Hand-over after the visit to a builder of heavy six-axis robots, who also keeps its robots running under service contract. They need a flange-mounted servo motor for a main axis, with a holding brake and an absolute encoder. Volume is 4,000 a year, for new arms and spares.

**Duty**
- 4.4 kW: 28.4 N m at 1500 rpm, 71 N m peak, 3000 rpm at most. It must run smoothly at creep speed.
- Shaft load 1470 N radial, 32 mm ahead of the mounting face, and 490 N axial. 20,000 h at rated speed between overhauls.
- With power off, the brake holds 43 N m, one and a half times rated torque.
- Position to 17 bits a turn, with turns counted while power is off and while the robot's battery is changed.

**Fit**
- 180 mm square flange, pilot 114.3 x 3.2 mm, four M12 on a 200 mm circle. The bolts are driven from behind, on 24 mm washers.
- Shaft 35 mm, ending 60 mm ahead of the face, with a 10 x 8 x 50 key and M12 in its end for the robot's gear.
- Behind the face: 305 mm at most, inside the flange's square. Only the top may stand higher, to 165 mm above the axis.
- 32 kg at most.

**Supply**
- 200 V class inverter: 38 A continuous, 97 A for seconds.
- Brake 24 V, less 10 %, 1.5 A at most.
- Encoder 5 V, serial, with a 3.6 V battery.
- The harness has an MS size 24-10 power plug and push-pull signal plugs.

**Surroundings and service**
- IP55, 40 °C, still dusty air, gear grease at the shaft, any attitude. Nothing to clean.
- The encoder is changed with the motor on the arm. Depots renew bearings, seals and brake.

We wind, machine and assemble in-house. Suppliers cover forging, casting, sheet metal, welding, extrusion, stamping, sintering, plastics, rubber, gear cutting, springs, coatings and electronics.

The designer's answer:

**1. What the arm puts on the motor**

The bearings stand 190.5 mm apart, their middles 21.5 and 212 mm behind the flange's face. The radial load acts 32 mm ahead of it, so the front bearing carries 1470 x 244 / 190.5 = 1.9 kN and the rear one 0.4 kN. Peak torque puts 71 / 0.0175 = 4.1 kN on the output key. Dust, and the wish for nothing to clean, rule out a fan, so heat leaves through the case and flange.

**2. Torque within 305 mm**

An induction motor without a fan gives roughly 10 kPa of shear in its air gap. In a 96 mm bore it would need a core about 200 mm long, and the motor would be 376 mm long. Permanent magnets do it in 100 mm: 28.4 / (2 x 0.724 litre) = 20 kPa rated, 49 kPa at peak.

Windings that span several teeth need about 35 mm of end turns at each end, which makes about 308 mm. I choose one coil per tooth, with twelve slots and eight poles. The bobbins reach only 15.5 mm past the stack, and the trough for their links 22.6 mm at the rear.

Each coil has twelve turns of 4.5 x 1.2 mm copper, and four in series make a phase. At about 2.1 mWb a tooth they link 0.10 Wb. Then 1.5 x 4 x 0.10 x 51.6 A peak gives 31 N m before saturation and drag. I count on 28.4 N m at 36.5 A and 71 N m at 95 A. Copper loss is 3 x 36.5² x 0.057 ohm = 230 W. Voltage at 3000 rpm is about 150 V.

**3. A core that takes finished coils**

Edge-wound coils can't pass a narrow slot opening. The core is therefore a star of teeth, joined at the bore by 0.7 mm bridges, and a separate yoke. Coils slide on from outside, then the yoke goes over them. The bridges saturate and act as narrow slot openings, which keeps magnet losses low. The price is a second die and a joint in each tooth's flux path.

PPS bobbins and laminate wedges insulate the coils, with a way of about 3 mm over their surfaces from copper to iron. Links, star point and lead joints lie in a resin-filled trough.

**4. Rotor**

- Four sintered cores each carry eight neodymium arcs, 5 mm thick.
- Cogging repeats every 15°, so each row is turned 3.75° from the last. Four keyways let one core serve all four places.
- At 3000 rpm a 26 g magnet pulls with about 115 N on 650 mm² of glue, 0.2 MPa. A 0.3 mm aramid band backs the glue.
- The running gap is (96 - 94.6) / 2 = 0.7 mm.

**5. Frame, and bolts that avoid the corners**

The mounting bolts need the corners, so the frame is recessed there to 86.5 mm radius. That leaves no metal for tie bolts on the diagonals. Four M10 bolts stand in a pinwheel at 78 and 43 mm from the axis, outside the O-rings.

The frame is extruded 6063, with fifteen fins on each of three sides. In iron, the frame and front bracket, about 1.3 litres of metal, would add 6 kg and use up the whole margin under 32 kg.

The frame is shrunk on the yoke by 0.25 mm. About 0.1 mm is left at 105 °C, which still grips with more than 1,500 N m.

**6. Shaft and bearings**

- The shaft is 42CrMo4. At the circlip groove, 37.5 mm across, bending is 1470 x 40 / 5177 = 11.4 MPa. Even five times that at the notch is 57 MPa, against a fatigue strength of some 300 MPa.
- The front 6308 is clamped by a plate and takes thrust both ways. Its equivalent load is about 2.0 kN against a rating of about 41 kN: (41/2)³ million turns is over 90,000 h at 1500 rpm.
- The rear 6206 floats under a wave washer.
- Both sit in steel rings, because bare aluminium seats would wear, and open more when hot.

**7. A brake that comes off without pulling a bearing**

A brake wholly in front of the rear bearing would add 18 mm, and a disc on a small spline could not pass the bearing. Instead the magnet surrounds the bearing. The disc's 65 mm bore passes the bearing's 62 mm outside, and brake and rear bracket come off together.

Six springs give 6 x 192 = 1150 N. Two faces at friction 0.4 and 52.5 mm mean radius hold 48 N m. The 24 V coil draws about 1.3 A. Hot and at 21.6 V it has 530 ampere-turns, and should release up to a gap of 0.47 mm. The gap is set to 0.25 mm.

**8. Encoder**

A glass disc with three tracks is read by an array on a round board, located by two dowels. The array and the board's circuit aren't in the model yet. From a ring magnet the board counts turns on battery power. A second socket feeds the board while the robot's battery is changed.

The base sits metal to metal on the rear bracket, which keeps another joint out of the reading gap. The board then runs at up to about 100 °C by estimate, so its parts must be of that grade.

**9. Leads and sealing**

- Three 5.5 mm² leads and two brake leads pass a rubber-lined window into the pedestal. Their slack there lets the receptacle lift 20 mm.
- The brake leads have a plug under the wiring cover, so the rear bracket can come away.
- One braid bonds the receptacle's earth contact to the frame, another bonds the pedestal.
- A fluororubber seal faces the grease. Its 38 mm land lets the 40 mm bearing pass untouched. A second seal keeps brake dust from the encoder.
- O-rings close the spigots, and seven flat gaskets the pedestal, covers and connectors.

**10. Making, at 4,000 a year**

- Front bracket: gravity die cast A356, for its 20 mm flange and M10 threads.
- Rear bracket, pedestal, encoder base and cover: die cast A380 with draft, machined only at seats and holes.
- Frame: extruded, sawn, bored, drilled and milled.
- Laminations: stamped with bonding varnish, 280 of each kind.
- Rotor cores: pressed and sintered with their ribs and keyways.
- Bobbins and link cover: injection moulded. Slot wedges: sawn from laminate profile.
- Lead bushing and dust cap: moulded rubber. Brake springs: coiled.
- Coils and links: bent from enamelled flat wire.
- Shaft, hubs, bearing rings and magnet body: turned, then milled, broached, hobbed or ground as needed.
- Brake plates, retainer and flat covers: laser cut. Gaskets: steel-rule die.
- Bought: bearings, seals, magnets, brake coil, linings, connectors, code disc, emitter, fasteners.

**11. Assembly and service**

1. Slide the coils on their bobbins onto the star and push on the yoke. Solder the links, insert the wedges, pot and impregnate.
2. Heat the frame to 180 °C and shrink it on. Fit the lead bushing.
3. Build the rotor with front bearing and bracket, and guide it in with a fixture.
4. Fit brake hub, rear bearing and circlip.
5. Set the brake's gap on the bench and screw the brake into the rear bracket. With 24 V on it, push the bracket home and tighten the long bolts.
6. Press in the seals. Fit pedestal, receptacle and wiring cover.
7. Fit encoder base, code wheel, board and cover; store the angle offset.

For an overhaul, remove the encoder, unplug the brake, take out the long bolts and, with 24 V on the brake's own half of the plug, draw off the rear bracket.

**12. Check against the brief**

- Torque and speed: to be tested. Peak needs about 95 of 97 A, a thin margin: a field calculation must confirm it, or the stack must grow.
- Continuous rating at 40 °C: to be tested; it needs about 36.5 of 38 A, and the winding's temperature must be calculated first.
- Creep smoothness: to be tested.
- Shaft loads and 20,000 h: met for bearing fatigue, with over 90,000 h; grease and seal life to be tested, and grease life also worked out for the bearings' heat.
- Brake: 1.3 A against 1.5, met by calculation. 48 N m against 43 isn't secured: worn to a 0.47 mm gap it holds 45, and friction under 0.38 would then miss. Friction and release at 21.6 V to be tested; low friction calls for stronger springs and a coil to match.
- 17 bits, turn counting and the 5 V serial link: to be tested, once the circuit is drawn.
- Length 276 mm of 305, height 146 mm of 165 above the axis, other sides inside the square: met.
- Mounting, shaft and power plug: met, drawn to the brief's sizes. Signal plugs: open until the builder names their make and pins. A 24 mm washer clears the flange's pad edge by 1 mm.
- Mass: 28.5 kg against 32, met by estimate; to be weighed.
- IP55: to be tested.
- Nothing to clean: no fan or filter, but dust can settle between the fins; its effect on cooling is to be tested, and wider gaps are needed if the rating suffers.
- Any attitude: met, with sealed, greased bearings and thrust held both ways.
- Encoder changed on the arm: met; the offset must be stored again.
- Depot renewal: met, but relining means taking off the encoder and rear bracket.

Known weak spots, both open: the hot encoder board, whose plugs are rated to 105 °C, so its temperature must be worked out; and no temperature sensor in the winding, so the cabinet's overload trip must protect it. The builder has to confirm that trip, or a sensor must be added.

design.py (build123d, millimetres) builds the pieces and their assembly, and ends with product, the parts list, where each made piece names the folder of its shop programs. Its other words: bodies: what moves as one, the first standing still; joins: how the copies of a body hold; joints: a tree, each at 0 in the pose drawn; stops: copies that meet at the end of a range; springs: their two ends; cables: drawn only; order: each copy with the way it comes from, and how far; show: about six seconds of the product at work; stands: false if it is held, hung or bolted down; mounted: what a wall, door or bench holds; part_of: the larger machine; yearly: how many are made in a year; spec: the ratings, loads, sizes and flows of such a product; drives: what moves each axis. Part 1 of 3:

FILE: design.py
"""Robot axis servo motor: 4.4 kW, 28.4 N m at 1500 rpm, with holding brake and absolute encoder.

Pieces on the motor's axis have z along it, toward the rear, and y upward. A name that ends in _AT
is a distance behind the flange's face. Pieces that stand on top have z upward and x toward the flange.
"""

import functools
import math

from build123d import *


# ---------------------------------------------------------------- general
HALF = 90  # half of the flange's square, and the height of the axis
DRAFT = 1  # outside of the die castings, degrees
CORE_DRAFT = 2  # in their pockets
DIE_STOCK = 0.5  # on die-cast faces that are machined
LEAD_IN = 0.5
SPIGOT_D, SPIGOT_L, SPIGOT_PLAY = 162, 6, 0.1  # of both brackets, in the frame
CORD, GLAND_DEPTH, GLAND_W, GLAND_EDGE = 1.5, 1.15, 2.1, 0.4  # O-rings and their recesses
GASKET_T, GASKET_SET = 1, 0.8  # as cut and as squeezed
GASKET_HOLE_D = 3.2
CLEAR = {2.5: 2.7, 3: 3.4, 4: 4.5, 5: 5.5, 6: 6.6, 10: 11}  # clearance holes
PITCH = {2.5: 0.45, 3: 0.5, 4: 0.7, 5: 0.8, 6: 1, 10: 1.5, 12: 1.75}
SEMS_WASHER_T, DOUBLE_SEMS_T = 0.8, 1.3  # a captive spring washer, and one with a plain washer under it
REAM_PAST = 0.6  # a drill goes so much deeper than its reamer

# ---------------------------------------------------------------- front bracket
FLANGE_T, FLANGE_PAD_T, FLANGE_R = 20, 18, 30
FLANGE_DRAFT, FLANGE_STOCK = 1.5, 1
MOUNT_PCD, MOUNT_D, MOUNT_SINK_D = 200, 13.5, 15  # the usual 180 servo flange, for M12
PILOT_D, PILOT_H = 114.3, 3.2  # of the same flange
FRONT_BEARING, FRONT_BEARING_AT = (40, 90, 23), 10  # 6308: bore, outside, width
FRONT_SEAL, FRONT_SEAL_AT = (38, 62, 7), 4.8  # its land is smaller than the bearing's seat, so that the bearing passes it untouched
FRONT_BORE_D, FRONT_RELIEF_D, FRONT_RELIEF_AT = 56, 78, 7
FRONT_INSERT_D, INSERT_FIT, INSERT_EDGE = 94, 0.1, 0.6  # steel seats for the bearings
FRONT_SEAT_CLOSES, REAR_SEAT_CLOSES = 0.07, 0.03  # their bores shrink by so much when they are pressed in, and are turned that much larger
FRONT_SEAT_PLAY = 0.015  # H7 once the insert is in: only the inner ring is tight, and the retainer clamps the outer one
FRONT_HUB_R, FRONT_RIM_R, FRONT_WEB_T = 58, 76.5, 10
FRONT_RIBS, FRONT_RIB_T = 8, 6
RETAINER_AT = FRONT_BEARING_AT + FRONT_BEARING[2]
RETAINER_D, RETAINER_BORE, RETAINER_T = 120, 80, 4
RETAINER_THREAD, RETAINER_PCD, RETAINER_THREAD_L, RETAINER_SINK_D = 4, 105, 9.5, 9  # blind, so that no hole passes the oil seal by
HUB_FACE_AT = RETAINER_AT - 0.1  # the bearing stands proud, so that the retainer clamps it

# ---------------------------------------------------------------- frame
FRAME_L, FRAME_HALF = 153, 89.5
SIDE_HALF, CORNER_R = 55, 86.5  # the corner recesses that give the mounting bolts room for a key and a washer of 24
FRAME_WALL_R, FRAME_BORE_D = 85.5, 158  # as extruded
FIN_PLACES = (0, 7, 14, 21.5, 29.5, 37.5, 45.5)  # each way from the middle of a side
FIN_T, EDGE_FIN_T, FIN_DEPTH, FIN_TIP = 2.2, 3, 15, 0.5
BOLT_FIN_DEPTH, BOLT_WALL = 3, 3.15  # the gaps over a long bolt are shallow
RIPPLE_PITCH, RIPPLE_W, RIPPLE_DEPTH = 1.6, 1.1, 0.6  # the fine grooves
TOP_FLAT, TOP_GROOVE, TOP_RIPPLES = 31, 2, 11
RECESS_RIPPLES, ARC_RIPPLES = 12, 9
BOLT_X, BOLT_Y = 78, 43  # the long bolts stand in a pinwheel
WINDOW_AT, WINDOW_L, WINDOW_W, WINDOW_R = 160.5, 11, 36, 4.5  # for the leads
BUSHING_WALL, BUSHING_H, BUSHING_GRIP, BUSHING_LIP = 1.5, 12, 0.2, 1  # keeps the leads off the edges of window and stack
EARTH_AT, EARTH_X, EARTH_DEPTH = 137, 8, 7.2  # its seat is masked from the paint
M3_DEPTH = 6.5  # of the blind threads under covers

# ---------------------------------------------------------------- stator
# A star of twelve teeth with shoes, whose slots are shut toward the rotor, takes the coils from outside and slides into a yoke.
SLOTS, STATOR_TURN = 12, 51  # the turn brings the three line ends under the window
LAMINATIONS, LAMINATION_T = 280, 0.35  # with their bonding varnish; both stacks are built to height, within one sheet
STACK_AT, STACK_L = 54, 100
STATOR_D, STATOR_BORE = 160, 96
SHRINK_FIT = 0.25
TOOTH_W, YOKE_R, YOKE_CORNER_R = 15, 70.7, 72
SHOE_R, SHOE_HALF, BRIDGE_T, BRIDGE_ARC = 50.2, 8.8, 0.7, 4  # the thin bridges between the shoes saturate, and act as slot openings of 3.4
TOOTH_SUNK, TOOTH_PLAY = 1.2, 0.02  # the teeth end in notches of the yoke; the shrinking frame closes the play
STATOR_PIN, STATOR_PIN_AT, STATOR_PIN_PROUD = (6, 10), 146, 1.7  # it stands in the frame's bore, and guides the yoke by a groove of its whole length
PIN_GROOVE_W, PIN_GROOVE_DEPTH = 6.6, 2
WIRE_W, WIRE_T, WIRE_PITCH, TURNS = 4.5, 1.2, 1.32, 12  # enamelled flat wire, class H, wound on edge
CREEPAGE = 3  # the least way from copper to iron, over plastic or through air
COIL_R, COIL_BEND_R, TAIL_L = SHOE_R + CREEPAGE, 11.05, 20.5
COIL_H = (TURNS - 0.5) * WIRE_PITCH + WIRE_T
BOBBIN_WALL, BOBBIN_FLANGE_T, BOBBIN_PLAY, BOBBIN_DRAFT = 0.95, 1, 0.1, 0.5
BOBBIN_OVERHANG, BOBBIN_END_PLAY = 2.2, 1.2  # of the flange beyond the copper, and of the window beyond the stack
LINK_BEND_R, LINK_LEG, LINK_KNEE = 6, 21, (47, 42.5)  # links of different phases lie over 3 apart
WEDGE_PLAY, WEDGE_WEB, WEDGE_OVERHANG = 0.04, 1.2, 3  # the web parts the two phases in a slot
LINK_COVER_R, LINK_COVER_T, LINK_COVER_H, LINK_COVER_GAP = (50, 75), 1.5, 7.5, 0.6  # inside the trough that holds the links in resin
LINK_COVER_LEG_ARC, RESIN_H = 8, 7
PHASE_LEAD_D = 3.5  # 5.5 mm2 in ETFE

# ---------------------------------------------------------------- rotor
POLES, MAGNET_T, MAGNET_ARC, MAGNET_ROWS = 8, 5, 36, 4
MAGNET_STEP = 360 / math.lcm(SLOTS, POLES) / MAGNET_ROWS  # from row to row, which cancels the cogging
CORE_D, CORE_SEAT_D, CORE_L, CORE_FIT, BAND_T = 84, 50, 100, 0.04, 0.3
ROW_L, MAGNET_END_PLAY = CORE_L / MAGNET_ROWS, 0.2  # each row of magnets has a core of its own
GLUE_GAP, CORE_RIB_H, CORE_RIB_PLAY = 0.04, 1.5, 0.15  # the ribs between the magnets set their pitch
CORE_KEY, CORE_KEY_SUNK, CORE_KEY_HUB, CORE_KEY_PLAY = (8, 7, 90), 4, 3.3, 0.08  # DIN 6885 A; it only sets the step from row to row
RING_D, RING_T, RING_FIT = 92, 4, 0.09  # the brass grows 0.03 more than the shaft when hot
RING_BORE = CORE_SEAT_D + CORE_FIT - RING_FIT
SHAFT_END_D, SHAFT_END_L, SHAFT_SHOULDER_L = 35, 60, 4
SHAFT_THREAD, SHAFT_THREAD_L = 12, 25
OUTPUT_KEY, OUTPUT_KEY_AT, OUTPUT_KEY_SUNK = (10, 8, 50), -32, 5  # DIN 6885 A: width, height, length
BRAKE_KEY, BRAKE_KEY_SUNK, BRAKE_KEY_HUB = (8, 7, 20), 4, 3.3  # DIN 6885 A
BEARING_FIT, KEY_FIT = 0.01, 0.03  # k5 and P9
ABUTMENT_D, COLLAR_D, COLLAR_L, WAIST_D = 49, 56, 4, 44
FRONT_CLIP = (37.5, 1.75, 4.4, 6, 5.6)  # DIN 471: groove, thickness, back, lug, gap
REAR_CLIP = (28.6, 1.5, 3.5, 5, 4.2)
CLIP_PLAY = 0.1
DUST_LAND_AT, TAIL_AT, TAIL_D, TAIL_END_AT, TAIL_THREAD_L = 223.8, 239, 12, 247, 10
DOWEL, DOWEL_SUNK, DOWEL_PLAY = (2, 6), 4, 0.03  # one clocks the code wheel to the shaft's keys, and two locate the encoder's board
HUB_DOWEL = (0, 4.1)

# ---------------------------------------------------------------- rear bracket
REAR_AT = FLANGE_T + FRAME_L
PLATE_T, DRUM_L, CONE_FROM, CONE_END_R, FINNED_R, DRUM_EDGE_R = 5.5, 54, 35, 80, 83, 2
REAR_BORE_R, REAR_FLOOR, BRAKE_SEAT_R, BRAKE_PILOT_L = 79, 49, 59, 3
BOSS_FROM, BOSS_L, LONG_BOSS_L, BOSS_R = 27, 41, 48, 1.5
BOLT_SEAT_D, BOLT_WASHER_T, BOLT_L, LONG_BOLT_L = 18, 1, 210, 220
HOLLOW_R, HOLLOW_FROM, HOLLOW_WALL, HOLLOW_WEB, HOLLOW_DRAFT = 83.3, 34.5, 3.6, 6, 1.4  # the bosses are cored from the frame's side
BLOCK_FROM, BLOCK_TO, BLOCK_TOP, BLEND_R = 27, 47, 89, 2.5  # the blind block beside the wiring pocket
BLOCK_DIMPLE, BLOCK_DIMPLE_D, BLOCK_DIMPLE_Z = (37, 70.5), 8, 50
REAR_FINS, REAR_FIN_FIRST, REAR_FIN_PITCH, REAR_FIN_T, REAR_FIN_L = 10, 19.5, 6.7, 3, 55.5
REAR_FIN_DRAFT, REAR_FIN_ROOT = 0.7, 46
TOP_RIB_PLACES, TOP_RIB_T, TOP_RIB_L, TOP_RIB_TOP = (-19.2, -6.4, 0, 6.4, 12.8, 19.2), 2.6, 60, 86
LUG_R, LUG_W, LUG_FROM, LUG_ARC = 68, 6, 20, 19  # four chucking lugs on the rear wall
POCKET_PAD_W, POCKET_PAD_L, POCKET_SEAT_L, POCKET_SEAT = 43, 56.5, 47.5, 87.2
POCKET_Z, POCKET_D = 26.5, 35  # the pocket itself
PAD_HOLLOW, PAD_HOLLOW_Z = (78.8, 83.8), 46.5  # between the ribs, under the pad's end
SEAT_RIM, SEAT_LAND_R, SEAT_HOLLOW = 3.2, 26, 5  # the encoder's seat is cored out
COVER_L, COVER_W, COVER_T, COVER_R, COVER_SCREWS = 41.6, 42, 1.5, 3, (32, 31.5)
PAD_L = 60  # to the encoder's seat
REAR_BEARING, REAR_BEARING_AT = (30, 62, 16), 204  # 6206, which the brake's disc passes over
REAR_SEAT_PLAY, REAR_INSERT_D, REAR_HUB_R, REAR_HUB_Z = 0.02, 66, 36, 32
WAVE = (61.6, 52, 0.6, 3)  # outside, inside, strip, working height
SHIM_T, REAR_RELIEF_D, REAR_HOLE_D = 0.5, 48, 26
DUST_SEAL = (20, 35, 7)
ENCODER_PILOT_D, ENCODER_PILOT_L, ENCODER_PILOT_PLAY = 44, 4.5, 0.04
REAR_SEAT_Z = REAR_BEARING_AT + REAR_BEARING[2] + WAVE[3] + SHIM_T - REAR_AT
DUST_SEAL_Z = PAD_L + ENCODER_PILOT_L - DUST_SEAL[2] - 0.3

# ---------------------------------------------------------------- brake
BRAKE_D, BRAKE_BORE, BODY_L, BRAKE_PLAY = 144, 75, 25, 0.1
BODY_AT = REAR_AT + REAR_FLOOR - BODY_L
COIL_GROOVE, COIL_GROOVE_DEPTH = (94, 118), 19
BRAKE_PCD, BRAKE_SCREW_ANGLE, BRAKE_SEAT_D, BRAKE_THREAD_L = 131, -16, 12, 13
BONDED_SEAL = (11, 6.7, 1)  # under the brake screws' heads: outside, bore, thickness
BRAKE_SCREW_SEAT = DRUM_L - 0.3
SPACER_ANGLE, SPACER_D, SPACER_PLAY, SPACER_THREAD_L = 34, 10, 0.5, 12.5
PLATE_SINK_D = 11.2
GAP_SHIM_T = 0.3  # picked once, on the bench, to set the air gap within 0.03
SPRING_D, SPRING_WIRE, SPRING_COILS, SPRING_FREE = 9, 1.8, 5, 19.6  # 57 N/mm: 192 N each as fitted
SPRING_POCKET_D, SPRING_POCKET_L = 9.5, 16
LEAD_HOLE_D, LEAD_HOLE_Z = 6, 15.5
BRAKE_PLUG, BRAKE_PLUG_AT, BRAKE_PLUG_SEAT, PLUG_SEAT_W = (24, 7, 5.5), 201, 71.5, 10  # both halves, mated, on a flat under the wiring cover
BRAKE_PLUG_ASIDE, BRAKE_PLUG_PITCH, BRAKE_LEAD_D = 3.5, 3, 1.5  # off the middle, so that the free half can be pulled
AIR_GAP, ARMATURE_T, END_PLATE_T, PLATE_BORE = 0.25, 7.6, 5.8, 80
DISC_D, DISC_T, LINING_BORE, LINING_T = 120, 2.8, 90, 1.5
SPLINE_MODULE, SPLINE_TEETH, SPLINE_PLAY = 2, 34, 0.08
HUB_L, HUB_TEETH_L, HUB_NOSE_D, HUB_PLAY, HUB_LEAD_IN = 24, 14, 40, 0.03, 1.5
HUB_AT = REAR_BEARING_AT - HUB_L
ARMATURE_AT = BODY_AT - AIR_GAP - ARMATURE_T
DISC_AT = ARMATURE_AT - LINING_T - DISC_T
LINING_AT = DISC_AT - LINING_T
SPACER_AT, END_PLATE_AT = LINING_AT + GAP_SHIM_T, LINING_AT - END_PLATE_T

# ---------------------------------------------------------------- encoder
BASE_AT, BASE_L, BOX_GASKET_T, BOX_GASKET_SET = REAR_AT + PAD_L, 11, 0.5, 0.4
BOX_AT, BOX_L, BOX_FLANGE_T, BOX_WALL, BOX_EDGE_R = BASE_AT + BASE_L + BOX_GASKET_SET, 31.6, 4.2, 2.5, 1.8
BOX_HALF, BOX_TOP, BOX_TOP_CAST, BOX_TOP_HALF = 38.5, 40, 41, 27.8
BOX_SHOULDER, BOX_WAIST, BOX_BOTTOM, BOX_EAR, BOX_EAR_TOP = 20.5, 25.8, 36, 35.5, 30
BOX_SCREWS = (61, 53)
BOX_ROOM_R, BOX_SOCKET_ROOM = 33, (40, 34.5)
BOX_RIB_W, BOX_RIB_Y = 15, 31.2  # keeps the inner socket screws' holes blind
BASE_FLOOR, BASE_DOME_R, BASE_DOME_H, BASE_HOLE_D, BASE_PCD = 3.5, 25, 7.5, 24, 58
BASE_RELIEF = 2  # inside the rim of its seat
SCREW_RING, SCREW_RING_SEAT = (3.5, 1), (5.6, 0.8)  # O-rings round the base's screws, and their recesses
POST_PCD, POST_D, POST_H, BASE_STOCK = 55, 6, 21, 0.3
TRACK_R, EMITTER_BOSS_D, EMITTER_BOSS_H = 17.5, 9, 13
EMITTER_FLANGE, EMITTER_CAN, EMITTER_H, EMITTER_PINS = (5.4, 0.5), (4.7, 3.8), 5.2, (0.45, 1.5, 2.54)  # TO-46 with a lens; pins: across, cut to, apart
EMITTER_SEAT_D, EMITTER_Z, WELL_W, WELL_L, WELL_FLOOR = 5.45, 10.8, 4, 11, 5.8  # its wires leave by a well under the seat
OUTLET_L, OUTLET_W, OUTLET_DEPTH = 14, 4, 9  # a spare lead outlet under the strip
STRIP_Z, STRIP_L, STRIP_W, STRIP_T, STRIP_R, STRIP_SCREWS = 5.8, 39, 9.6, 2, 2, 26.6
BASE_THREAD_L, POST_THREAD_L, STRIP_THREAD_L, SOCKET_THREAD_L = 5.5, 5.5, 5.5, 6
BOARD_D, BOARD_HOLE_D, BOARD_T, BOARD_DOWEL_HOLE_D = 62, 20, 1.6, 2.05
PLUG_PITCH, PLUG_W, PLUG_H, SIGNAL_PLUG, BACKUP_PLUG = 1.25, 4.25, 7.3, (-15.5, 12), (14.5, 12)  # JST GH
EMITTER_PADS, EMITTER_PAD_PITCH = (0, -27), 3.6
CODE_DISC_D, CODE_DISC_T, CODE_DISC_AT = 39, 1, 250
ENCODER_HUB_D, ENCODER_FLANGE_D, ENCODER_FLANGE_T, ENCODER_HUB_AT, ENCODER_NOSE_L = 18, 26, 2, 241, 1.5
TURN_MAGNET = (17, 9, 3)
SOCKET_AT, SOCKET_X, SOCKET_SCREWS, SOCKET_HOLE_D = 260.5, 13.7, 18.3, 11
SOCKET_FLANGE, SOCKET_BELOW = (23.6, 26.4, 1.6), 7
ENCODER_BARREL, BACKUP_BARREL = (13.5, 9.5), (10.5, 10)  # across, high
CONTACT_D, CONTACT_TOP, CONTACT_BELOW = 0.8, 7.5, 10
SOCKET_KEY, SOCKET_CATCH = (1.2, 0.8), (5.5, 1.4, 0.4)  # inside the barrel: the key's width and height; the place, width and depth of the groove for the plug's latches
SOCKET_INSULATOR_D, SOCKET_FLOOR, INSULATOR_FIT, CONTACT_FIT = 8.4, 2.5, 0.04, 0.01
CAP_FOOT, CAP_H, CAP_TAPER, CAP_R, CAP_EDGE_R, CAP_GRIP = (16, 15), 15, 5, 4.5, 2.5, 0.2

# ---------------------------------------------------------------- power receptacle and its pedestal
PEDESTAL_AT, PEDESTAL_W, PEDESTAL_H, PEDESTAL_R, PEDESTAL_DRAFT = 140.5, 48.4, 30.6, 3, 1.2
PEDESTAL_BORE, LEDGE_FROM = 40, 8.5
CORNER_HOLLOWS, CORNER_HOLLOW_D, CORNER_HOLLOW_H = 35.6, 6.5, 21.5  # cored from below
DUCT_END, DUCT_W, DUCT_H, FOOT_H = -32.2, 27, 30, 5.2
REBATE_L, REBATE_DEPTH = 5, 1.2  # down the two rear corners, as far as the foot
DUCT_WALL, DUCT_ROOM_H = 2.5, 26
PEDESTAL_SCREWS = ((-27.4, 19.5), (-27.4, -19.5), (13.5, 7), (13.5, -7))
RECEPTACLE_FLANGE, RECEPTACLE_T, RECEPTACLE_SCREWS = 44.5, 2.5, 34.9  # MS3102A24-10P
RECEPTACLE_D, RECEPTACLE_H, RECEPTACLE_BORE, RECEPTACLE_PITCH = 38.1, 24.3, 33.6, 25.4 / 18  # 1 1/2-18 UNEF
RECEPTACLE_INSULATOR_D = 31
RECEPTACLE_BACK, RECEPTACLE_FLOOR, RECEPTACLE_THREAD_L = (35, 9), 6, 6.8
PIN_D, PIN_R, PIN_TOP = 3.6, 9.5, 21.3
CRIMP_D, CRIMP_L, CRIMP_SUNK = 5.4, 8, 2  # the contacts' barrels lie inside the insulator
EARTH_PIN, EARTH_BRIDGE = 2, (3, 1.5)  # the earth contact is bonded to the shell
BOND_SCREW = (14, 0)  # the pedestal's own earth screw, whose seat is masked from the paint
LABEL_AT, LABEL_L, LABEL_W, LABEL_T, FILM_BORDER = 72, 43, 31, 0.1, 2.5


# ================================================================ places and outlines
def polar(r, angle):
    return r * math.cos(math.radians(angle)), r * math.sin(math.radians(angle))


def spun(point, angle):
    c, s = polar(1, angle)
    return point[0] * c - point[1] * s, point[0] * s + point[1] * c


def circle_of(pcd, count, first):
    return [polar(pcd / 2, first + 360 * k / count) for k in range(count)]


def grid(a, b):
    return [(a / 2, b / 2), (-a / 2, b / 2), (-a / 2, -b / 2), (a / 2, -b / 2)]


def slope(length, angle):
    return length * math.tan(math.radians(angle))


BOLTS = [spun((BOLT_X, BOLT_Y), 90 * k) for k in range(4)]
BOSS_LENGTHS = (BOSS_L, LONG_BOSS_L, BOSS_L, BOSS_L)
MOUNT_HOLES = circle_of(MOUNT_PCD, 4, 45)
RETAINER_HOLES = circle_of(RETAINER_PCD, 4, 45)
BRAKE_HOLES = circle_of(BRAKE_PCD, 3, BRAKE_SCREW_ANGLE)
SPACERS = circle_of(BRAKE_PCD, 3, SPACER_ANGLE)
SPRINGS = [p for k, p in enumerate(circle_of(BRAKE_PCD, 9, SPACER_ANGLE)) if k % 3]
BASE_HOLES = circle_of(BASE_PCD, 3, 30)
POSTS = circle_of(POST_PCD, 3, 90)
DOWEL_POSTS = circle_of(POST_PCD, 2, 0)
SOCKET_HOLES = [(side * SOCKET_X + a, b) for side in (-1, 1) for a, b in grid(SOCKET_SCREWS, SOCKET_SCREWS)]
POWER_PINS = [*circle_of(2 * PIN_R, 6, 0), (0, 0)]
ENCODER_PINS = [(2.2 * (k - (n - 1) / 2), 2.4 * row) for row, n in ((1, 3), (0, 4), (-1, 3)) for k in range(n)]
BACKUP_PINS = [(-1.5, 0), (1.5, 0)]
TOOTH_ANGLES = [STATOR_TURN + 360 * k / SLOTS for k in range(SLOTS)]


def half_section(points):
    """The (radius, z) outline of a round piece; a third number rounds that corner."""
    with BuildSketch(Plane.XZ) as section:
        Polygon(*[point[:2] for point in points], align=None)
        for r, z, radius in (point for point in points if len(point) > 2):
            fillet(section.vertices().sort_by_distance((r, z))[0], radius)
    return section.sketch


def ring_section(bore, outside, z0, z1, edge):
    """The section of a ring with its four edges chamfered."""
    a, b = bore / 2, outside / 2
    return half_section([(a + edge, z0), (b - edge, z0), (b, z0 + edge), (b, z1 - edge), (b - edge, z1), (a + edge, z1), (a, z1 - edge), (a, z0 + edge)])


def rounded_outline(points, radius, z=0):
    with BuildSketch(Plane.XY.offset(z)) as outline:
        Polygon(*points, align=None)
        fillet(outline.vertices(), radius)
    return outline.sketch


def block(x0, x1, y0, y1, radius, z=0):
    return rounded_outline([(x0, y0), (x1, y0), (x1, y1), (x0, y1)], radius, z)


def both_sides(right):
    """An outline from its right half, listed from the bottom up."""
    return [*right, *[(-x, y) for x, y in reversed(right)]]


def blind_holes(plane, places, d, depth):
    """Threads that run into the metal under a plane, each with the tap drill's hole beyond it."""
    core, floor = (d - PITCH[d]) / 2, depth + drill_past(d)
    with BuildPart() as hole:
        revolve(half_section([(0, 1), (d / 2, 1), (d / 2, -depth), (core, -depth), (core, -floor), (0, -floor - slope(core, 20))]), Axis.Z)
    return [plane.location * Pos(*place) * hole.part for place in places]


def reamed_holes(plane, places, d, depth):
    """Blind holes for dowels, each with its drill's hole beyond it."""
    core, floor = d / 2 - 0.1, depth + REAM_PAST
    with BuildPart() as hole:
        revolve(half_section([(0, 0), (d / 2, 0), (d / 2, -depth), (core, -depth), (core, -floor), (0, -floor - slope(core, 20))]), Axis.Z)
    return [plane.location * Pos(*place) * hole.part for place in places]


def gland(d):
    """The recess for an O-ring at the mouth of a bore, with its lead-in."""
    r = d / 2 + GLAND_DEPTH
    return [(r + GLAND_EDGE, 0), (r, GLAND_EDGE), (r, GLAND_W)]


def drill_past(d):
    return round(1.5 * PITCH[d] + 0.1, 1)


def top_plane(height, z=0):
    """On top of a piece that lies along the axis: x across it, y toward the flange."""
    return Plane(origin=(0, height, z), x_dir=(1, 0, 0), z_dir=(0, 1, 0))


# ================================================================ front bracket
PILOT_R = PILOT_D / 2 - 0.01
SPIGOT_R = (SPIGOT_D - SPIGOT_PLAY) / 2
FLANGE_TIP_R = 118
SPIGOT_END = FLANGE_T + SPIGOT_L
FRONT_FACE = [(PILOT_R - LEAD_IN, -PILOT_H), (PILOT_R, LEAD_IN - PILOT_H), (PILOT_R, 0), (FLANGE_TIP_R, 0)]
FRONT_SPIGOT = [(FRONT_RIM_R - 2, SPIGOT_END), (SPIGOT_R - 1, SPIGOT_END), (SPIGOT_R, SPIGOT_END - 1), (SPIGOT_R, FLANGE_T), (FLANGE_TIP_R, FLANGE_T)]
FRONT_SEAL_BORE = [(FRONT_SEAL[1] / 2 + 0.4, -PILOT_H), (FRONT_SEAL[1] / 2, 1 - PILOT_H), (FRONT_SEAL[1] / 2, FRONT_SEAL_AT), (FRONT_BORE_D / 2, FRONT_SEAL_AT), (FRONT_BORE_D / 2, FRONT_RELIEF_AT + 1)]
FRONT_BEARING_BORE = [(FRONT_INSERT_D / 2 + 0.3, HUB_FACE_AT), (FRONT_INSERT_D / 2, HUB_FACE_AT - 0.8), (FRONT_INSERT_D / 2, FRONT_BEARING_AT), (FRONT_RELIEF_D / 2 - 1, FRONT_BEARING_AT)]


@functools.cache
def front_casting():
    s = FLANGE_STOCK
    with BuildPart() as casting:
        extrude(block(-HALF, HALF, -HALF, HALF, FLANGE_R, -s), FLANGE_T + 2 * s, taper=FLANGE_DRAFT)
        with BuildSketch(Plane.XY.offset(FLANGE_PAD_T)):  # pads for the mounting bolts' heads
            with PolarLocations(0, 4):
                with Locations((SIDE_HALF + 0.5, SIDE_HALF + 0.5)):
                    Rectangle(HALF, HALF, align=Align.MIN)
            Circle(CORNER_R + 0.5, mode=Mode.SUBTRACT)
        extrude(amount=FLANGE_T, mode=Mode.SUBTRACT)
        revolve(half_section([(0, -PILOT_H - s), (PILOT_R + s, -PILOT_H - s), (PILOT_R + s + 0.2, -s), (0, -s)]), Axis.Z)
        revolve(half_section([(0, FLANGE_T + s), (SPIGOT_R + s + 0.3, FLANGE_T + s), (SPIGOT_R + s, SPIGOT_END + s), (0, SPIGOT_END + s)]), Axis.Z)
        revolve(half_section([(FRONT_HUB_R + 1, FRONT_WEB_T, 3), (FRONT_RIM_R - 0.8, FRONT_WEB_T, 3), (FRONT_RIM_R, SPIGOT_END + s), (FRONT_HUB_R, SPIGOT_END + s)]), Axis.Z, mode=Mode.SUBTRACT)
        revolve(half_section([(0, SPIGOT_END + s), (FRONT_HUB_R, SPIGOT_END + s), (FRONT_HUB_R - 0.4, HUB_FACE_AT + s), (0, HUB_FACE_AT + s)]), Axis.Z)
        with BuildSketch(Plane.XY.offset(FRONT_WEB_T - 1)):
            with PolarLocations((FRONT_HUB_R + FRONT_RIM_R) / 2, FRONT_RIBS):
                Rectangle(FRONT_RIM_R - FRONT_HUB_R + 4, FRONT_RIB_T)
        extrude(amount=FLANGE_T - FRONT_WEB_T, taper=3)
        seat = FRONT_INSERT_D / 2 - s
        revolve(half_section([(0, FRONT_RELIEF_AT), (FRONT_RELIEF_D / 2 - 0.3, FRONT_RELIEF_AT, 2), (FRONT_RELIEF_D / 2, FRONT_BEARING_AT + s), (seat - 0.8, FRONT_BEARING_AT + s, 1.5), (seat, HUB_FACE_AT + s), (0, HUB_FACE_AT + s)]), Axis.Z, mode=Mode.SUBTRACT)
    return casting.part


def make_front_bracket():
    front, rear = -PILOT_H - 5, RETAINER_AT + 5
    with BuildPart() as bracket:
        add(front_casting())
        revolve(half_section([(0, front), (0, FRONT_SEAL_BORE[-1][1]), *FRONT_SEAL_BORE[::-1], *FRONT_FACE, (FLANGE_TIP_R, front)]), Axis.Z, mode=Mode.SUBTRACT)
        revolve(half_section([(0, rear), (0, FRONT_BEARING_AT), *FRONT_BEARING_BORE[::-1], (FRONT_RIM_R - 2, HUB_FACE_AT), *FRONT_SPIGOT, (FLANGE_TIP_R, rear)]), Axis.Z, mode=Mode.SUBTRACT)
        with Locations(*[(x, y, FLANGE_PAD_T) for x, y in MOUNT_HOLES]):
            CounterSinkHole(MOUNT_D / 2, MOUNT_SINK_D / 2, rear, counter_sink_angle=90)
        with Locations(*BOLTS):
            Hole(5, 2 * rear)  # M10
        add(blind_holes(Plane.XY.offset(HUB_FACE_AT), RETAINER_HOLES, RETAINER_THREAD, RETAINER_THREAD_L), mode=Mode.SUBTRACT)
    return bracket.part


FRONT_INSERT = (FRONT_BEARING[1] + FRONT_SEAT_PLAY + FRONT_SEAT_CLOSES, FRONT_INSERT_D + INSERT_FIT, FRONT_BEARING[2] - 0.3)  # bore, outside, length


def plain_ring(bore, outside, length, edge):
    with BuildPart() as ring:
        revolve(ring_section(bore, outside, 0, length, edge), Axis.Z)
    return ring.part


def make_front_insert():
    return plain_ring(*FRONT_INSERT, INSERT_EDGE)


def make_bearing_retainer():
    with BuildPart() as retainer:
        with BuildSketch():
            Circle(RETAINER_D / 2)
            Circle(RETAINER_BORE / 2, mode=Mode.SUBTRACT)
        extrude(amount=RETAINER_T)
        with Locations(*[(x, y, RETAINER_T) for x, y in RETAINER_HOLES]):
            CounterSinkHole(CLEAR[RETAINER_THREAD] / 2, RETAINER_SINK_D / 2, RETAINER_T, counter_sink_angle=90)
    return retainer.part


# ================================================================ frame
def ripples(start, way, count):
    """Fine grooves along a face that is walked with the metal on the left."""
    points = []
    for k in range(count):
        for along, deep in ((-RIPPLE_W / 2, 0), (0, RIPPLE_DEPTH), (RIPPLE_W / 2, 0)):
            run = k * RIPPLE_PITCH + along
            points.append((start[0] + way[0] * run - way[1] * deep, start[1] + way[1] * run + way[0] * deep))
    return points


def finned_side():
    middles = sorted({side * y for y in FIN_PLACES for side in (-1, 1)})
    lows = [EDGE_FIN_T - SIDE_HALF, *[y + FIN_T / 2 for y in middles]]
    highs = [*[y - FIN_T / 2 for y in middles], SIDE_HALF - EDGE_FIN_T]
    bolt_edge = BOLT_Y - CLEAR[10] / 2 - BOLT_WALL
    points = []
    for low, high in zip(lows, highs):
        over_bolt = low > bolt_edge
        high = high if over_bolt else min(high, bolt_edge)
        floor = lambda y: FRAME_HALF - BOLT_FIN_DEPTH if over_bolt else max(math.sqrt(FRAME_WALL_R**2 - y**2), FRAME_HALF - FIN_DEPTH)
        points += [(FRAME_HALF, low - FIN_TIP), (FRAME_HALF - FIN_TIP, low), (floor(low), low), (floor(high), high), (FRAME_HALF - FIN_TIP, high), (FRAME_HALF, high + FIN_TIP)]
    return points


def flat_side():
    groove = [(FRAME_HALF, TOP_FLAT), (FRAME_HALF - TOP_GROOVE, TOP_FLAT), (FRAME_HALF - TOP_GROOVE, TOP_FLAT + TOP_GROOVE), (FRAME_HALF, TOP_FLAT + TOP_GROOVE)]
    half = groove + ripples((FRAME_HALF, TOP_FLAT + TOP_GROOVE + RIPPLE_PITCH), (0, 1), TOP_RIPPLES)
    return [(x, -y) for x, y in reversed(half)] + half


def corner_recess():
    half = [(FRAME_HALF, SIDE_HALF - FIN_TIP), (FRAME_HALF - FIN_TIP, SIDE_HALF), *ripples((FRAME_HALF - 2.5, SIDE_HALF), (-1, 0), RECESS_RIPPLES), (math.sqrt(CORNER_R**2 - SIDE_HALF**2), SIDE_HALF)]
    arc = [polar(r, 45 + math.degrees(run / CORNER_R)) for r, run in ripples((CORNER_R, -RIPPLE_PITCH * (ARC_RIPPLES - 1) / 2), (0, 1), ARC_RIPPLES)]
    return half + arc + [(y, x) for x, y in reversed(half)]


FRAME_OUTLINE = [spun(p, 90 * k) for k in range(4) for p in (flat_side() if k == 1 else finned_side()) + corner_recess()]
FRAME_VOID, FRAME_VOID_D = (BOLT_Y, BOLT_X), 10.5  # evens the wall; the long bolts' holes are drilled from the solid, true to the bore
FRAME_SEAT = [*gland(SPIGOT_D), (SPIGOT_D / 2 + 0.3, GLAND_W), (SPIGOT_D / 2, GLAND_W + 0.3), (SPIGOT_D / 2, SPIGOT_L + 0.5)]
FRAME_FRONT_BORE = [*FRAME_SEAT, (FRAME_BORE_D / 2 - 0.5, SPIGOT_L + 0.5)]
FRAME_REAR_BORE = [*[(r, FRAME_L - z) for r, z in FRAME_SEAT], (STATOR_D / 2, FRAME_L - SPIGOT_L - 2), (STATOR_D / 2, STACK_AT - FLANGE_T), (FRAME_BORE_D / 2 - 0.5, STACK_AT - FLANGE_T)]
FRAME_PEDESTAL_HOLES = [(y, x - PEDESTAL_AT + FLANGE_T) for x, y in PEDESTAL_SCREWS]
LIP_SEAT = (WINDOW_W + 2 * BUSHING_LIP, WINDOW_L + 2 * BUSHING_LIP, WINDOW_R + BUSHING_LIP)


def make_frame():
    with BuildPart() as frame:
        with BuildSketch():
            Polygon(*FRAME_OUTLINE, align=None)
            Circle(FRAME_BORE_D / 2, mode=Mode.SUBTRACT)
            with Locations(FRAME_VOID):
                Circle(FRAME_VOID_D / 2, mode=Mode.SUBTRACT)
        extrude(amount=FRAME_L)
        with Locations(*[(x, y, FRAME_L) for x, y in BOLTS]):
            Hole(CLEAR[10] / 2, FRAME_L)
        for bore in (FRAME_FRONT_BORE, FRAME_REAR_BORE):
            revolve(half_section([(0, bore[0][1]), *bore, (0, bore[-1][1])]), Axis.Z, mode=Mode.SUBTRACT)
        with BuildSketch(top_plane(FRAME_HALF, WINDOW_AT - FLANGE_T)):
            RectangleRounded(WINDOW_W, WINDOW_L, WINDOW_R)
        extrude(amount=-20, mode=Mode.SUBTRACT)
        with BuildSketch(top_plane(FRAME_HALF, WINDOW_AT - FLANGE_T)):
            RectangleRounded(*LIP_SEAT)
        extrude(amount=-BUSHING_LIP, mode=Mode.SUBTRACT)
        with Locations(top_plane(FRAME_HALF, STATOR_PIN_AT - FLANGE_T)):
            Hole(STATOR_PIN[0] / 2, STATOR_PIN[1] + 2)
        add(blind_holes(top_plane(FRAME_HALF), FRAME_PEDESTAL_HOLES, 3, M3_DEPTH), mode=Mode.SUBTRACT)
        add(blind_holes(top_plane(FRAME_HALF, EARTH_AT - FLANGE_T), [(EARTH_X, 0)], 4, EARTH_DEPTH), mode=Mode.SUBTRACT)
    return frame.part


def make_lead_bushing():
    """Its lip lies in a recess, under the pedestal's gasket."""
    with BuildPart() as bushing:
        with BuildSketch():
            RectangleRounded(WINDOW_L + BUSHING_GRIP, WINDOW_W + BUSHING_GRIP, WINDOW_R)
        extrude(amount=BUSHING_H)
        with BuildSketch(Plane.XY.offset(BUSHING_H)):
            RectangleRounded(LIP_SEAT[1] - 0.2, LIP_SEAT[0] - 0.2, LIP_SEAT[2])
        extrude(amount=-BUSHING_LIP)
        with BuildSketch():
            RectangleRounded(WINDOW_L - 2 * BUSHING_WALL, WINDOW_W - 2 * BUSHING_WALL, WINDOW_R - BUSHING_WALL)
        extrude(amount=BUSHING_H, mode=Mode.SUBTRACT)
        chamfer(bushing.edges().group_by(Axis.Z)[0], LEAD_IN)
    return bushing.part


# ================================================================ stator
HALF_SLOT = 180 / SLOTS


def across_slot(half):
    """A shape in a slot, from its half beside one tooth; the slot's middle lies along x."""
    side = [spun(p, -HALF_SLOT) for p in half]
    return side + [(x, -y) for x, y in reversed(side) if abs(y) > 1e-6]


FLANK, TOOTH_END, BRIDGE_R = TOOTH_W / 2, YOKE_R + TOOTH_SUNK, STATOR_BORE / 2 + BRIDGE_T
BOBBIN_FLANGE_W = 2 * (COIL_BEND_R + BOBBIN_OVERHANG) + WIRE_W
SHOE_TIP = polar(BRIDGE_R, HALF_SLOT - BRIDGE_ARC / 2)
SLOT_OUTLINE = across_slot([SHOE_TIP, (SHOE_R, SHOE_HALF), (SHOE_R, FLANK), (TOOTH_END + 1, FLANK), polar(TOOTH_END + 2, HALF_SLOT)])
STAR_OUTLINE = [spun((TOOTH_END, side * (FLANK + 1)), 360 * k / SLOTS) for k in range(SLOTS) for side in (-1, 1)]
YOKE_HALF = [(TOOTH_END + TOOTH_PLAY, FLANK + TOOTH_PLAY), (YOKE_R, FLANK + TOOTH_PLAY), (YOKE_R, BOBBIN_FLANGE_W / 2 + 0.2), polar(YOKE_CORNER_R, HALF_SLOT)]
YOKE_BORE = [spun(p, (2 * k + 1) * HALF_SLOT) for k in range(SLOTS) for p in across_slot(YOKE_HALF)]
PIN_GROOVE = [spun((r, side * PIN_GROOVE_W / 2), 90 - STATOR_TURN) for r, side in ((STATOR_D / 2 - PIN_GROOVE_DEPTH, -1), (STATOR_D / 2 + 1, -1), (STATOR_D / 2 + 1, 1), (STATOR_D / 2 - PIN_GROOVE_DEPTH, 1))]


def beside_web(x):
    """The point on the flank of a wedge's web that lies at x along the tooth."""
    return x, slope(x, HALF_SLOT) - WEDGE_WEB / 2 / math.cos(math.radians(HALF_SLOT))


WEDGE_OUTLINE = across_slot([(SHOE_TIP[0] + WEDGE_PLAY, SHOE_TIP[1] + WEDGE_PLAY), (SHOE_R + WEDGE_PLAY, SHOE_HALF + WEDGE_PLAY), (COIL_R, SHOE_HALF + WEDGE_PLAY), beside_web(COIL_R), beside_web(YOKE_R - 1.4)])
WEDGE_L = STACK_L + 2 * WEDGE_OVERHANG


def make_lamination():
    """The star of teeth."""
    with BuildPart() as lamination:
        with BuildSketch():
            Polygon(*STAR_OUTLINE, align=None)
            Circle(STATOR_BORE / 2, mode=Mode.SUBTRACT)
            with PolarLocations(0, SLOTS, HALF_SLOT):
                Polygon(*SLOT_OUTLINE, align=None, mode=Mode.SUBTRACT)
        extrude(amount=LAMINATION_T)
    return lamination.part


def make_yoke_lamination():
    with BuildPart() as lamination:
        with BuildSketch():
            Circle((STATOR_D + SHRINK_FIT) / 2)
            Polygon(*YOKE_BORE, align=None, mode=Mode.SUBTRACT)
            Polygon(*PIN_GROOVE, align=None, mode=Mode.SUBTRACT)
        extrude(amount=LAMINATION_T)
    return lamination.part


BOBBIN_R = COIL_R + COIL_H + BOBBIN_FLANGE_T  # the back of its flange; its tube stands on the shoe
BOBBIN_H = BOBBIN_R - SHOE_R
BOBBIN_BORE = TOOTH_W + 2 * (BOBBIN_PLAY + slope(BOBBIN_H, BOBBIN_DRAFT))
BOBBIN_WINDOW_L = STACK_L + BOBBIN_END_PLAY + 2 * slope(BOBBIN_H, BOBBIN_DRAFT)


def bobbin_room():
    """The window for the tooth, and the hollow ends that the coil turns round."""
    with BuildPart() as room:
        with BuildSketch():
            SlotCenterToCenter(STACK_L, BOBBIN_BORE)
            with GridLocations(BOBBIN_WINDOW_L + BOBBIN_WALL, 0, 2, 1):
                Rectangle(BOBBIN_WALL, 2 * TOOTH_W, mode=Mode.SUBTRACT)
        extrude(amount=BOBBIN_H, taper=BOBBIN_DRAFT)
    return room.part


def make_bobbin():
    with BuildPart() as bobbin:
        with BuildSketch():
            SlotCenterToCenter(STACK_L, BOBBIN_FLANGE_W)
        extrude(amount=BOBBIN_FLANGE_T)
        with BuildSketch():
            SlotCenterToCenter(STACK_L, BOBBIN_BORE + 2 * BOBBIN_WALL)
        extrude(amount=BOBBIN_H, taper=BOBBIN_DRAFT)
        add(bobbin_room(), mode=Mode.SUBTRACT)
    return bobbin.part


def on_tooth(angle):
    """A bobbin's place about the middle of the stack."""
    return Rot(0, 0, angle) * Pos(BOBBIN_R, 0) * Rot(0, -90, 0)


def make_coil():
    """Both tails point to -x, the start at the bottom."""
    with BuildPart() as half_turn:
        with BuildLine() as path:
            Helix(WIRE_PITCH, WIRE_PITCH / 2, COIL_BEND_R)
        with BuildSketch(Plane.XZ):
            with Locations((COIL_BEND_R, WIRE_T / 2)):
                Rectangle(WIRE_W, WIRE_T)
        sweep(path=path.line, is_frenet=True)
    with BuildPart() as side:
        Box(STACK_L, WIRE_W, WIRE_T, align=(Align.CENTER, Align.CENTER, Align.MIN))
    layers = [Pos(0, 0, k * WIRE_PITCH / 2) * Rot(0, 0, 180 * k) for k in range(2 * TURNS)]
    with BuildPart() as coil:
        add([layer * Pos(0, -COIL_BEND_R) * side.part for layer in layers] + [layer * Pos(STACK_L / 2, 0) * Rot(0, 0, -90) * half_turn.part for layer in layers[:-1]])
        with Locations((-STACK_L / 2, -COIL_BEND_R, 0), (-STACK_L / 2, COIL_BEND_R, COIL_H - WIRE_T)):
            Box(TAIL_L, WIRE_W, WIRE_T, align=(Align.MAX, Align.CENTER, Align.MIN))
    return coil.part


def make_slot_wedge():
    with BuildPart() as wedge:
        with BuildSketch():
            Polygon(*WEDGE_OUTLINE, align=None)
        extrude(amount=WEDGE_L)
    return wedge.part


TAIL_EDGE = COIL_BEND_R - WIRE_W / 2
LINK_OUTER, LINK_INNER, STAR_R = COIL_R + COIL_H - 1.5 * WIRE_T, COIL_R + 1.5 * WIRE_T, COIL_R - WIRE_T / 2
LINK_PATH = [(LINK_OUTER, TAIL_EDGE), (LINK_OUTER, LINK_LEG), LINK_KNEE, (LINK_LEG, LINK_INNER), (TAIL_EDGE, LINK_INNER)]  # from one coil's end to the start of the third next
STAR_PATH = [(STAR_R, -TAIL_EDGE - WIRE_W), *[polar(STAR_R / math.cos(math.radians(HALF_SLOT)), k * HALF_SLOT) for k in (1, 3)], spun((STAR_R, -TAIL_EDGE + 1), 4 * HALF_SLOT)]
STAR_BEND_R = 3


def flat_wire(points, radius):
    with BuildPart() as link:
        with BuildLine() as path:
            FilletPolyline(*points, radius=radius)
        with BuildSketch(Plane.XZ.offset(-points[0][1])):
            with Locations((points[0][0], 0)):
                Rectangle(WIRE_T, WIRE_W)
        sweep(path=path.line)
    return link.part


def make_phase_link():
    return flat_wire(LINK_PATH, LINK_BEND_R)


def make_star_link():
    return flat_wire(STAR_PATH, STAR_BEND_R)


STACK_MIDDLE, TAILS_END_AT = STACK_AT + STACK_L / 2, STACK_AT + STACK_L + TAIL_L
LINK_AT, LINK_COVER_AT = TAILS_END_AT - WIRE_W / 2, TAILS_END_AT + LINK_COVER_GAP
LINE_ENDS = [spun((BOBBIN_R + PHASE_LEAD_D / 2, COIL_BEND_R), a) for a in TOOTH_ANGLES[:3]]  # where the phase leads lie on their tails


def make_link_cover():
    """A trough that is open toward the stack, and stands on the yoke with three legs. Its floor lies at z = 0."""
    (inner, outer), t, lean = LINK_COVER_R, LINK_COVER_T, slope(LINK_COVER_H, DRAFT)
    deep, leg = -LINK_COVER_H, STACK_AT + STACK_L - LINK_COVER_AT
    with BuildPart() as cover:
        revolve(half_section([(inner - t + lean, t, 0.8), (inner - t, deep), (inner - lean, deep), (inner, 0), (outer, 0), (outer + lean, deep), (outer + t + lean, deep), (outer + t, t, 0.8)]), Axis.Z)
        for angle in (30, 150, 270):
            with BuildSketch(Plane.XY.offset(deep)):
                with PolarLocations(outer + lean + t / 2, 1, angle):
                    Rectangle(t - 0.2, slope(outer, LINK_COVER_LEG_ARC))
            extrude(amount=leg - deep, taper=BOBBIN_DRAFT)
    return cover.part

def make_link_resin():
    """What fills the trough round tails, links and leads. It takes in the tips of the bobbins, which then carry the whole ring."""
    middle, half_way, bobbin = LINK_AT - LINK_COVER_AT, WIRE_T / 2, make_bobbin()
    with BuildPart() as resin:
        revolve(half_section([(LINK_COVER_R[0], 0), (LINK_COVER_R[0], -RESIN_H), (LINK_COVER_R[1], -RESIN_H), (LINK_COVER_R[1], 0)]), Axis.Z)
        with BuildSketch(Plane.XY.offset(-LINK_COVER_GAP)):
            with PolarLocations(0, SLOTS, STATOR_TURN):
                with Locations((COIL_R + half_way, -COIL_BEND_R), (COIL_R + COIL_H - half_way, COIL_BEND_R)):
                    Rectangle(WIRE_T, WIRE_W)
            with Locations(*LINE_ENDS):
                Circle(PHASE_LEAD_D / 2 + 0.2)
        extrude(amount=-RESIN_H, mode=Mode.SUBTRACT)
        add([Pos(0, 0, STACK_MIDDLE - LINK_COVER_AT) * on_tooth(a) * bobbin for a in TOOTH_ANGLES], mode=Mode.SUBTRACT)
        add([Pos(0, 0, middle) * Rot(0, 0, a) * make_phase_link() for a in TOOTH_ANGLES[3:]], mode=Mode.SUBTRACT)
        add(Pos(0, 0, middle) * Rot(0, 0, TOOTH_ANGLES[3]) * make_star_link(), mode=Mode.SUBTRACT)
    return resin.part


# ================================================================ rotor
def stepped(steps):
    """The outline of a shaft's half, from its end: (diameter, from, to, chamfer at the step's start)."""
    points = []
    for d, start, end, edge in steps:
        way = math.copysign(1, end - start)
        points += [(d / 2 - edge, start), (d / 2, start + way * edge), (d / 2, end)]
    return points


COLLAR_AT, SEAL_LAND_END_AT = STACK_AT - RING_T - COLLAR_L, FRONT_SEAL_AT
CORE_END_AT = STACK_AT + CORE_L + RING_T + 2
SHAFT_FRONT_STEPS = [
    (SHAFT_END_D + 0.005, -SHAFT_END_L, -SHAFT_SHOULDER_L, 1),
    (FRONT_SEAL[0], -SHAFT_SHOULDER_L, SEAL_LAND_END_AT, 0.8),
    (FRONT_BEARING[0] + BEARING_FIT, SEAL_LAND_END_AT, RETAINER_AT, 0.3),
    (ABUTMENT_D, RETAINER_AT, COLLAR_AT, LEAD_IN),
    (COLLAR_D, COLLAR_AT, COLLAR_AT + COLLAR_L / 2, LEAD_IN),
]
SHAFT_REAR_STEPS = [
    (TAIL_D, TAIL_END_AT, TAIL_AT, LEAD_IN),
    (DUST_SEAL[0], TAIL_AT, DUST_LAND_AT, 1),
    (REAR_BEARING[0] + BEARING_FIT, DUST_LAND_AT, HUB_AT, LEAD_IN),
    (WAIST_D, HUB_AT, CORE_END_AT, LEAD_IN),
    (CORE_SEAT_D + CORE_FIT, CORE_END_AT, COLLAR_AT + COLLAR_L, 1),
    (COLLAR_D, COLLAR_AT + COLLAR_L, COLLAR_AT + COLLAR_L / 2, LEAD_IN),
]
FRONT_CLIP_AT, REAR_CLIP_AT = FRONT_BEARING_AT - FRONT_CLIP[1], REAR_BEARING_AT + REAR_BEARING[2]
SHAFT_GROOVES = [(FRONT_CLIP[0], FRONT_CLIP_AT - CLIP_PLAY, FRONT_BEARING_AT), (REAR_CLIP[0], REAR_CLIP_AT, REAR_CLIP_AT + REAR_CLIP[1] + CLIP_PLAY)]
BRAKE_KEY_AT, CORE_KEY_AT = HUB_AT + HUB_L / 2, STACK_AT + CORE_L / 2
KEYWAYS = [(OUTPUT_KEY, OUTPUT_KEY_AT, SHAFT_END_D / 2 - OUTPUT_KEY_SUNK), (BRAKE_KEY, BRAKE_KEY_AT, REAR_BEARING[0] / 2 - BRAKE_KEY_SUNK), (CORE_KEY, CORE_KEY_AT, CORE_SEAT_D / 2 - CORE_KEY_SUNK)]


def make_shaft():
    with BuildPart() as shaft:
        revolve(half_section([(0, -SHAFT_END_L), *stepped(SHAFT_FRONT_STEPS)[:-1], *stepped(SHAFT_REAR_STEPS)[-2::-1], (0, TAIL_END_AT)]), Axis.Z)
        for d, z0, z1 in SHAFT_GROOVES:
            revolve(half_section([(d / 2, z0), (d, z0), (d, z1), (d / 2, z1)]), Axis.Z, mode=Mode.SUBTRACT)
        for (width, height, length), z, floor in KEYWAYS:
            with BuildSketch(top_plane(floor, z)):
                SlotOverall(length, width - KEY_FIT, rotation=90)
            extrude(amount=height, mode=Mode.SUBTRACT)
        add(blind_holes(Plane(origin=(0, 0, -SHAFT_END_L), z_dir=(0, 0, -1)), [(0, 0)], SHAFT_THREAD, SHAFT_THREAD_L), mode=Mode.SUBTRACT)
        add(blind_holes(Plane.XY.offset(TAIL_END_AT), [(0, 0)], 4, TAIL_THREAD_L), mode=Mode.SUBTRACT)
        add(reamed_holes(Plane.XY.offset(TAIL_END_AT), [HUB_DOWEL], DOWEL[0], DOWEL_SUNK), mode=Mode.SUBTRACT)
    return shaft.part


ROW_TURN = 360 / MAGNET_ROWS + MAGNET_STEP  # each core sits on the key by another of its four keyways


def core_bore(d):
    with BuildSketch() as bore:
        Circle(d / 2)
        with PolarLocations(CORE_SEAT_D / 2, MAGNET_ROWS, 90, -MAGNET_ROWS * ROW_TURN):
            RectangleRounded(2 * CORE_KEY_HUB, CORE_KEY[0] + CORE_KEY_PLAY, 0.4)
    return bore.sketch


def core_outline():
    rib_arc = 360 / POLES - MAGNET_ARC
    with BuildSketch() as outline:
        Circle(CORE_D / 2 - GLUE_GAP)
        with PolarLocations(CORE_D / 2, POLES, -rib_arc / 2):
            RectangleRounded(2 * CORE_RIB_H, 2 * slope(CORE_D / 2, rib_arc / 2) - CORE_RIB_PLAY, 0.4)
    return outline.sketch


def make_rotor_core():
    with BuildPart() as core:
        extrude(core_outline(), ROW_L)
        extrude(core_bore(CORE_SEAT_D), ROW_L, mode=Mode.SUBTRACT)
        Cone(CORE_SEAT_D / 2 + LEAD_IN, CORE_SEAT_D / 2 - LEAD_IN, 2 * LEAD_IN, align=(Align.CENTER, Align.CENTER, Align.MIN), mode=Mode.SUBTRACT)
    return core.part


def make_balance_ring():
    return plain_ring(RING_BORE, RING_D, RING_T, LEAD_IN)


MAGNET_L = ROW_L - MAGNET_END_PLAY


def make_magnet():
    with BuildPart() as magnet:
        revolve(half_section([(CORE_D / 2, 0), (CORE_D / 2 + MAGNET_T, 0), (CORE_D / 2 + MAGNET_T, MAGNET_L), (CORE_D / 2, MAGNET_L)]), Axis.Z, MAGNET_ARC)
    return magnet.part


def tube(outside, bore, length):
    with BuildPart() as ring:
        with BuildSketch():
            Circle(outside / 2)
            Circle(bore / 2, mode=Mode.SUBTRACT)
        extrude(amount=length)
    return ring.part


def make_magnet_band():
    return tube(CORE_D + 2 * (MAGNET_T + BAND_T), CORE_D + 2 * MAGNET_T, CORE_L)


# ================================================================ rear bracket
def box_flange(top):
    """The outline of the encoder's seat, base, gasket and cover flange."""
    return both_sides([(BOX_EAR_TOP, -BOX_HALF), (BOX_HALF, -BOX_EAR_TOP - 1), (BOX_HALF, BOX_SHOULDER - 0.5), (BOX_EAR, BOX_SHOULDER + 1.5), (BOX_EAR, BOX_EAR_TOP), (BOX_TOP_HALF, top)])


REAR_TIP_R = 108
BRAKE_PILOT_R = (BRAKE_D + BRAKE_PLAY) / 2
REAR_SEAT_R = REAR_INSERT_D / 2
REAR_INSERT = (REAR_BEARING[1] + REAR_SEAT_PLAY + REAR_SEAT_CLOSES, REAR_INSERT_D + INSERT_FIT, REAR_SEAT_Z - REAR_HUB_Z)
ENCODER_PILOT_R = (ENCODER_PILOT_D - ENCODER_PILOT_PLAY) / 2
PILOT_END = PAD_L + ENCODER_PILOT_L
REAR_SPIGOT = [(REAR_BORE_R - 1, -SPIGOT_L), (SPIGOT_R - 0.6, -SPIGOT_L), (SPIGOT_R, 1 - SPIGOT_L), (SPIGOT_R, 0), (REAR_TIP_R, 0)]
REAR_BEARING_BORE = [(REAR_SEAT_R + 0.5, REAR_HUB_Z - 0.2), (REAR_SEAT_R, REAR_HUB_Z + 0.8), (REAR_SEAT_R, REAR_SEAT_Z), (REAR_RELIEF_D / 2 - 1, REAR_SEAT_Z)]
BRAKE_SEAT = [(BRAKE_PILOT_R + 0.8, REAR_FLOOR - BRAKE_PILOT_L - 0.2), (BRAKE_PILOT_R, REAR_FLOOR - BRAKE_PILOT_L + 0.6), (BRAKE_PILOT_R, REAR_FLOOR), (BRAKE_SEAT_R - 1, REAR_FLOOR)]
ENCODER_SEAT = [(ENCODER_PILOT_R - LEAD_IN, PILOT_END), (ENCODER_PILOT_R, PILOT_END - LEAD_IN), (ENCODER_PILOT_R, PAD_L), (LUG_R + 2, PAD_L)]
DUST_SEAL_BORE = [(DUST_SEAL[1] / 2 + 0.3, PILOT_END), (DUST_SEAL[1] / 2, PILOT_END - 0.8), (DUST_SEAL[1] / 2, DUST_SEAL_Z), (REAR_HOLE_D / 2, DUST_SEAL_Z), (REAR_HOLE_D / 2, REAR_SEAT_Z)]


def drum(radius, end_radius):
    return half_section([(0, 0), (radius, 0), (radius - slope(CONE_FROM, DRAFT), CONE_FROM), (end_radius, DRUM_L, DRUM_EDGE_R), (0, DRUM_L)])


def lump(outline, length, taper, edge):
    """A drafted boss with a rounded end."""
    with BuildPart() as boss:
        extrude(outline, length, taper=taper)
        fillet(boss.edges().group_by(Axis.Z)[-1], edge)
    return boss.part
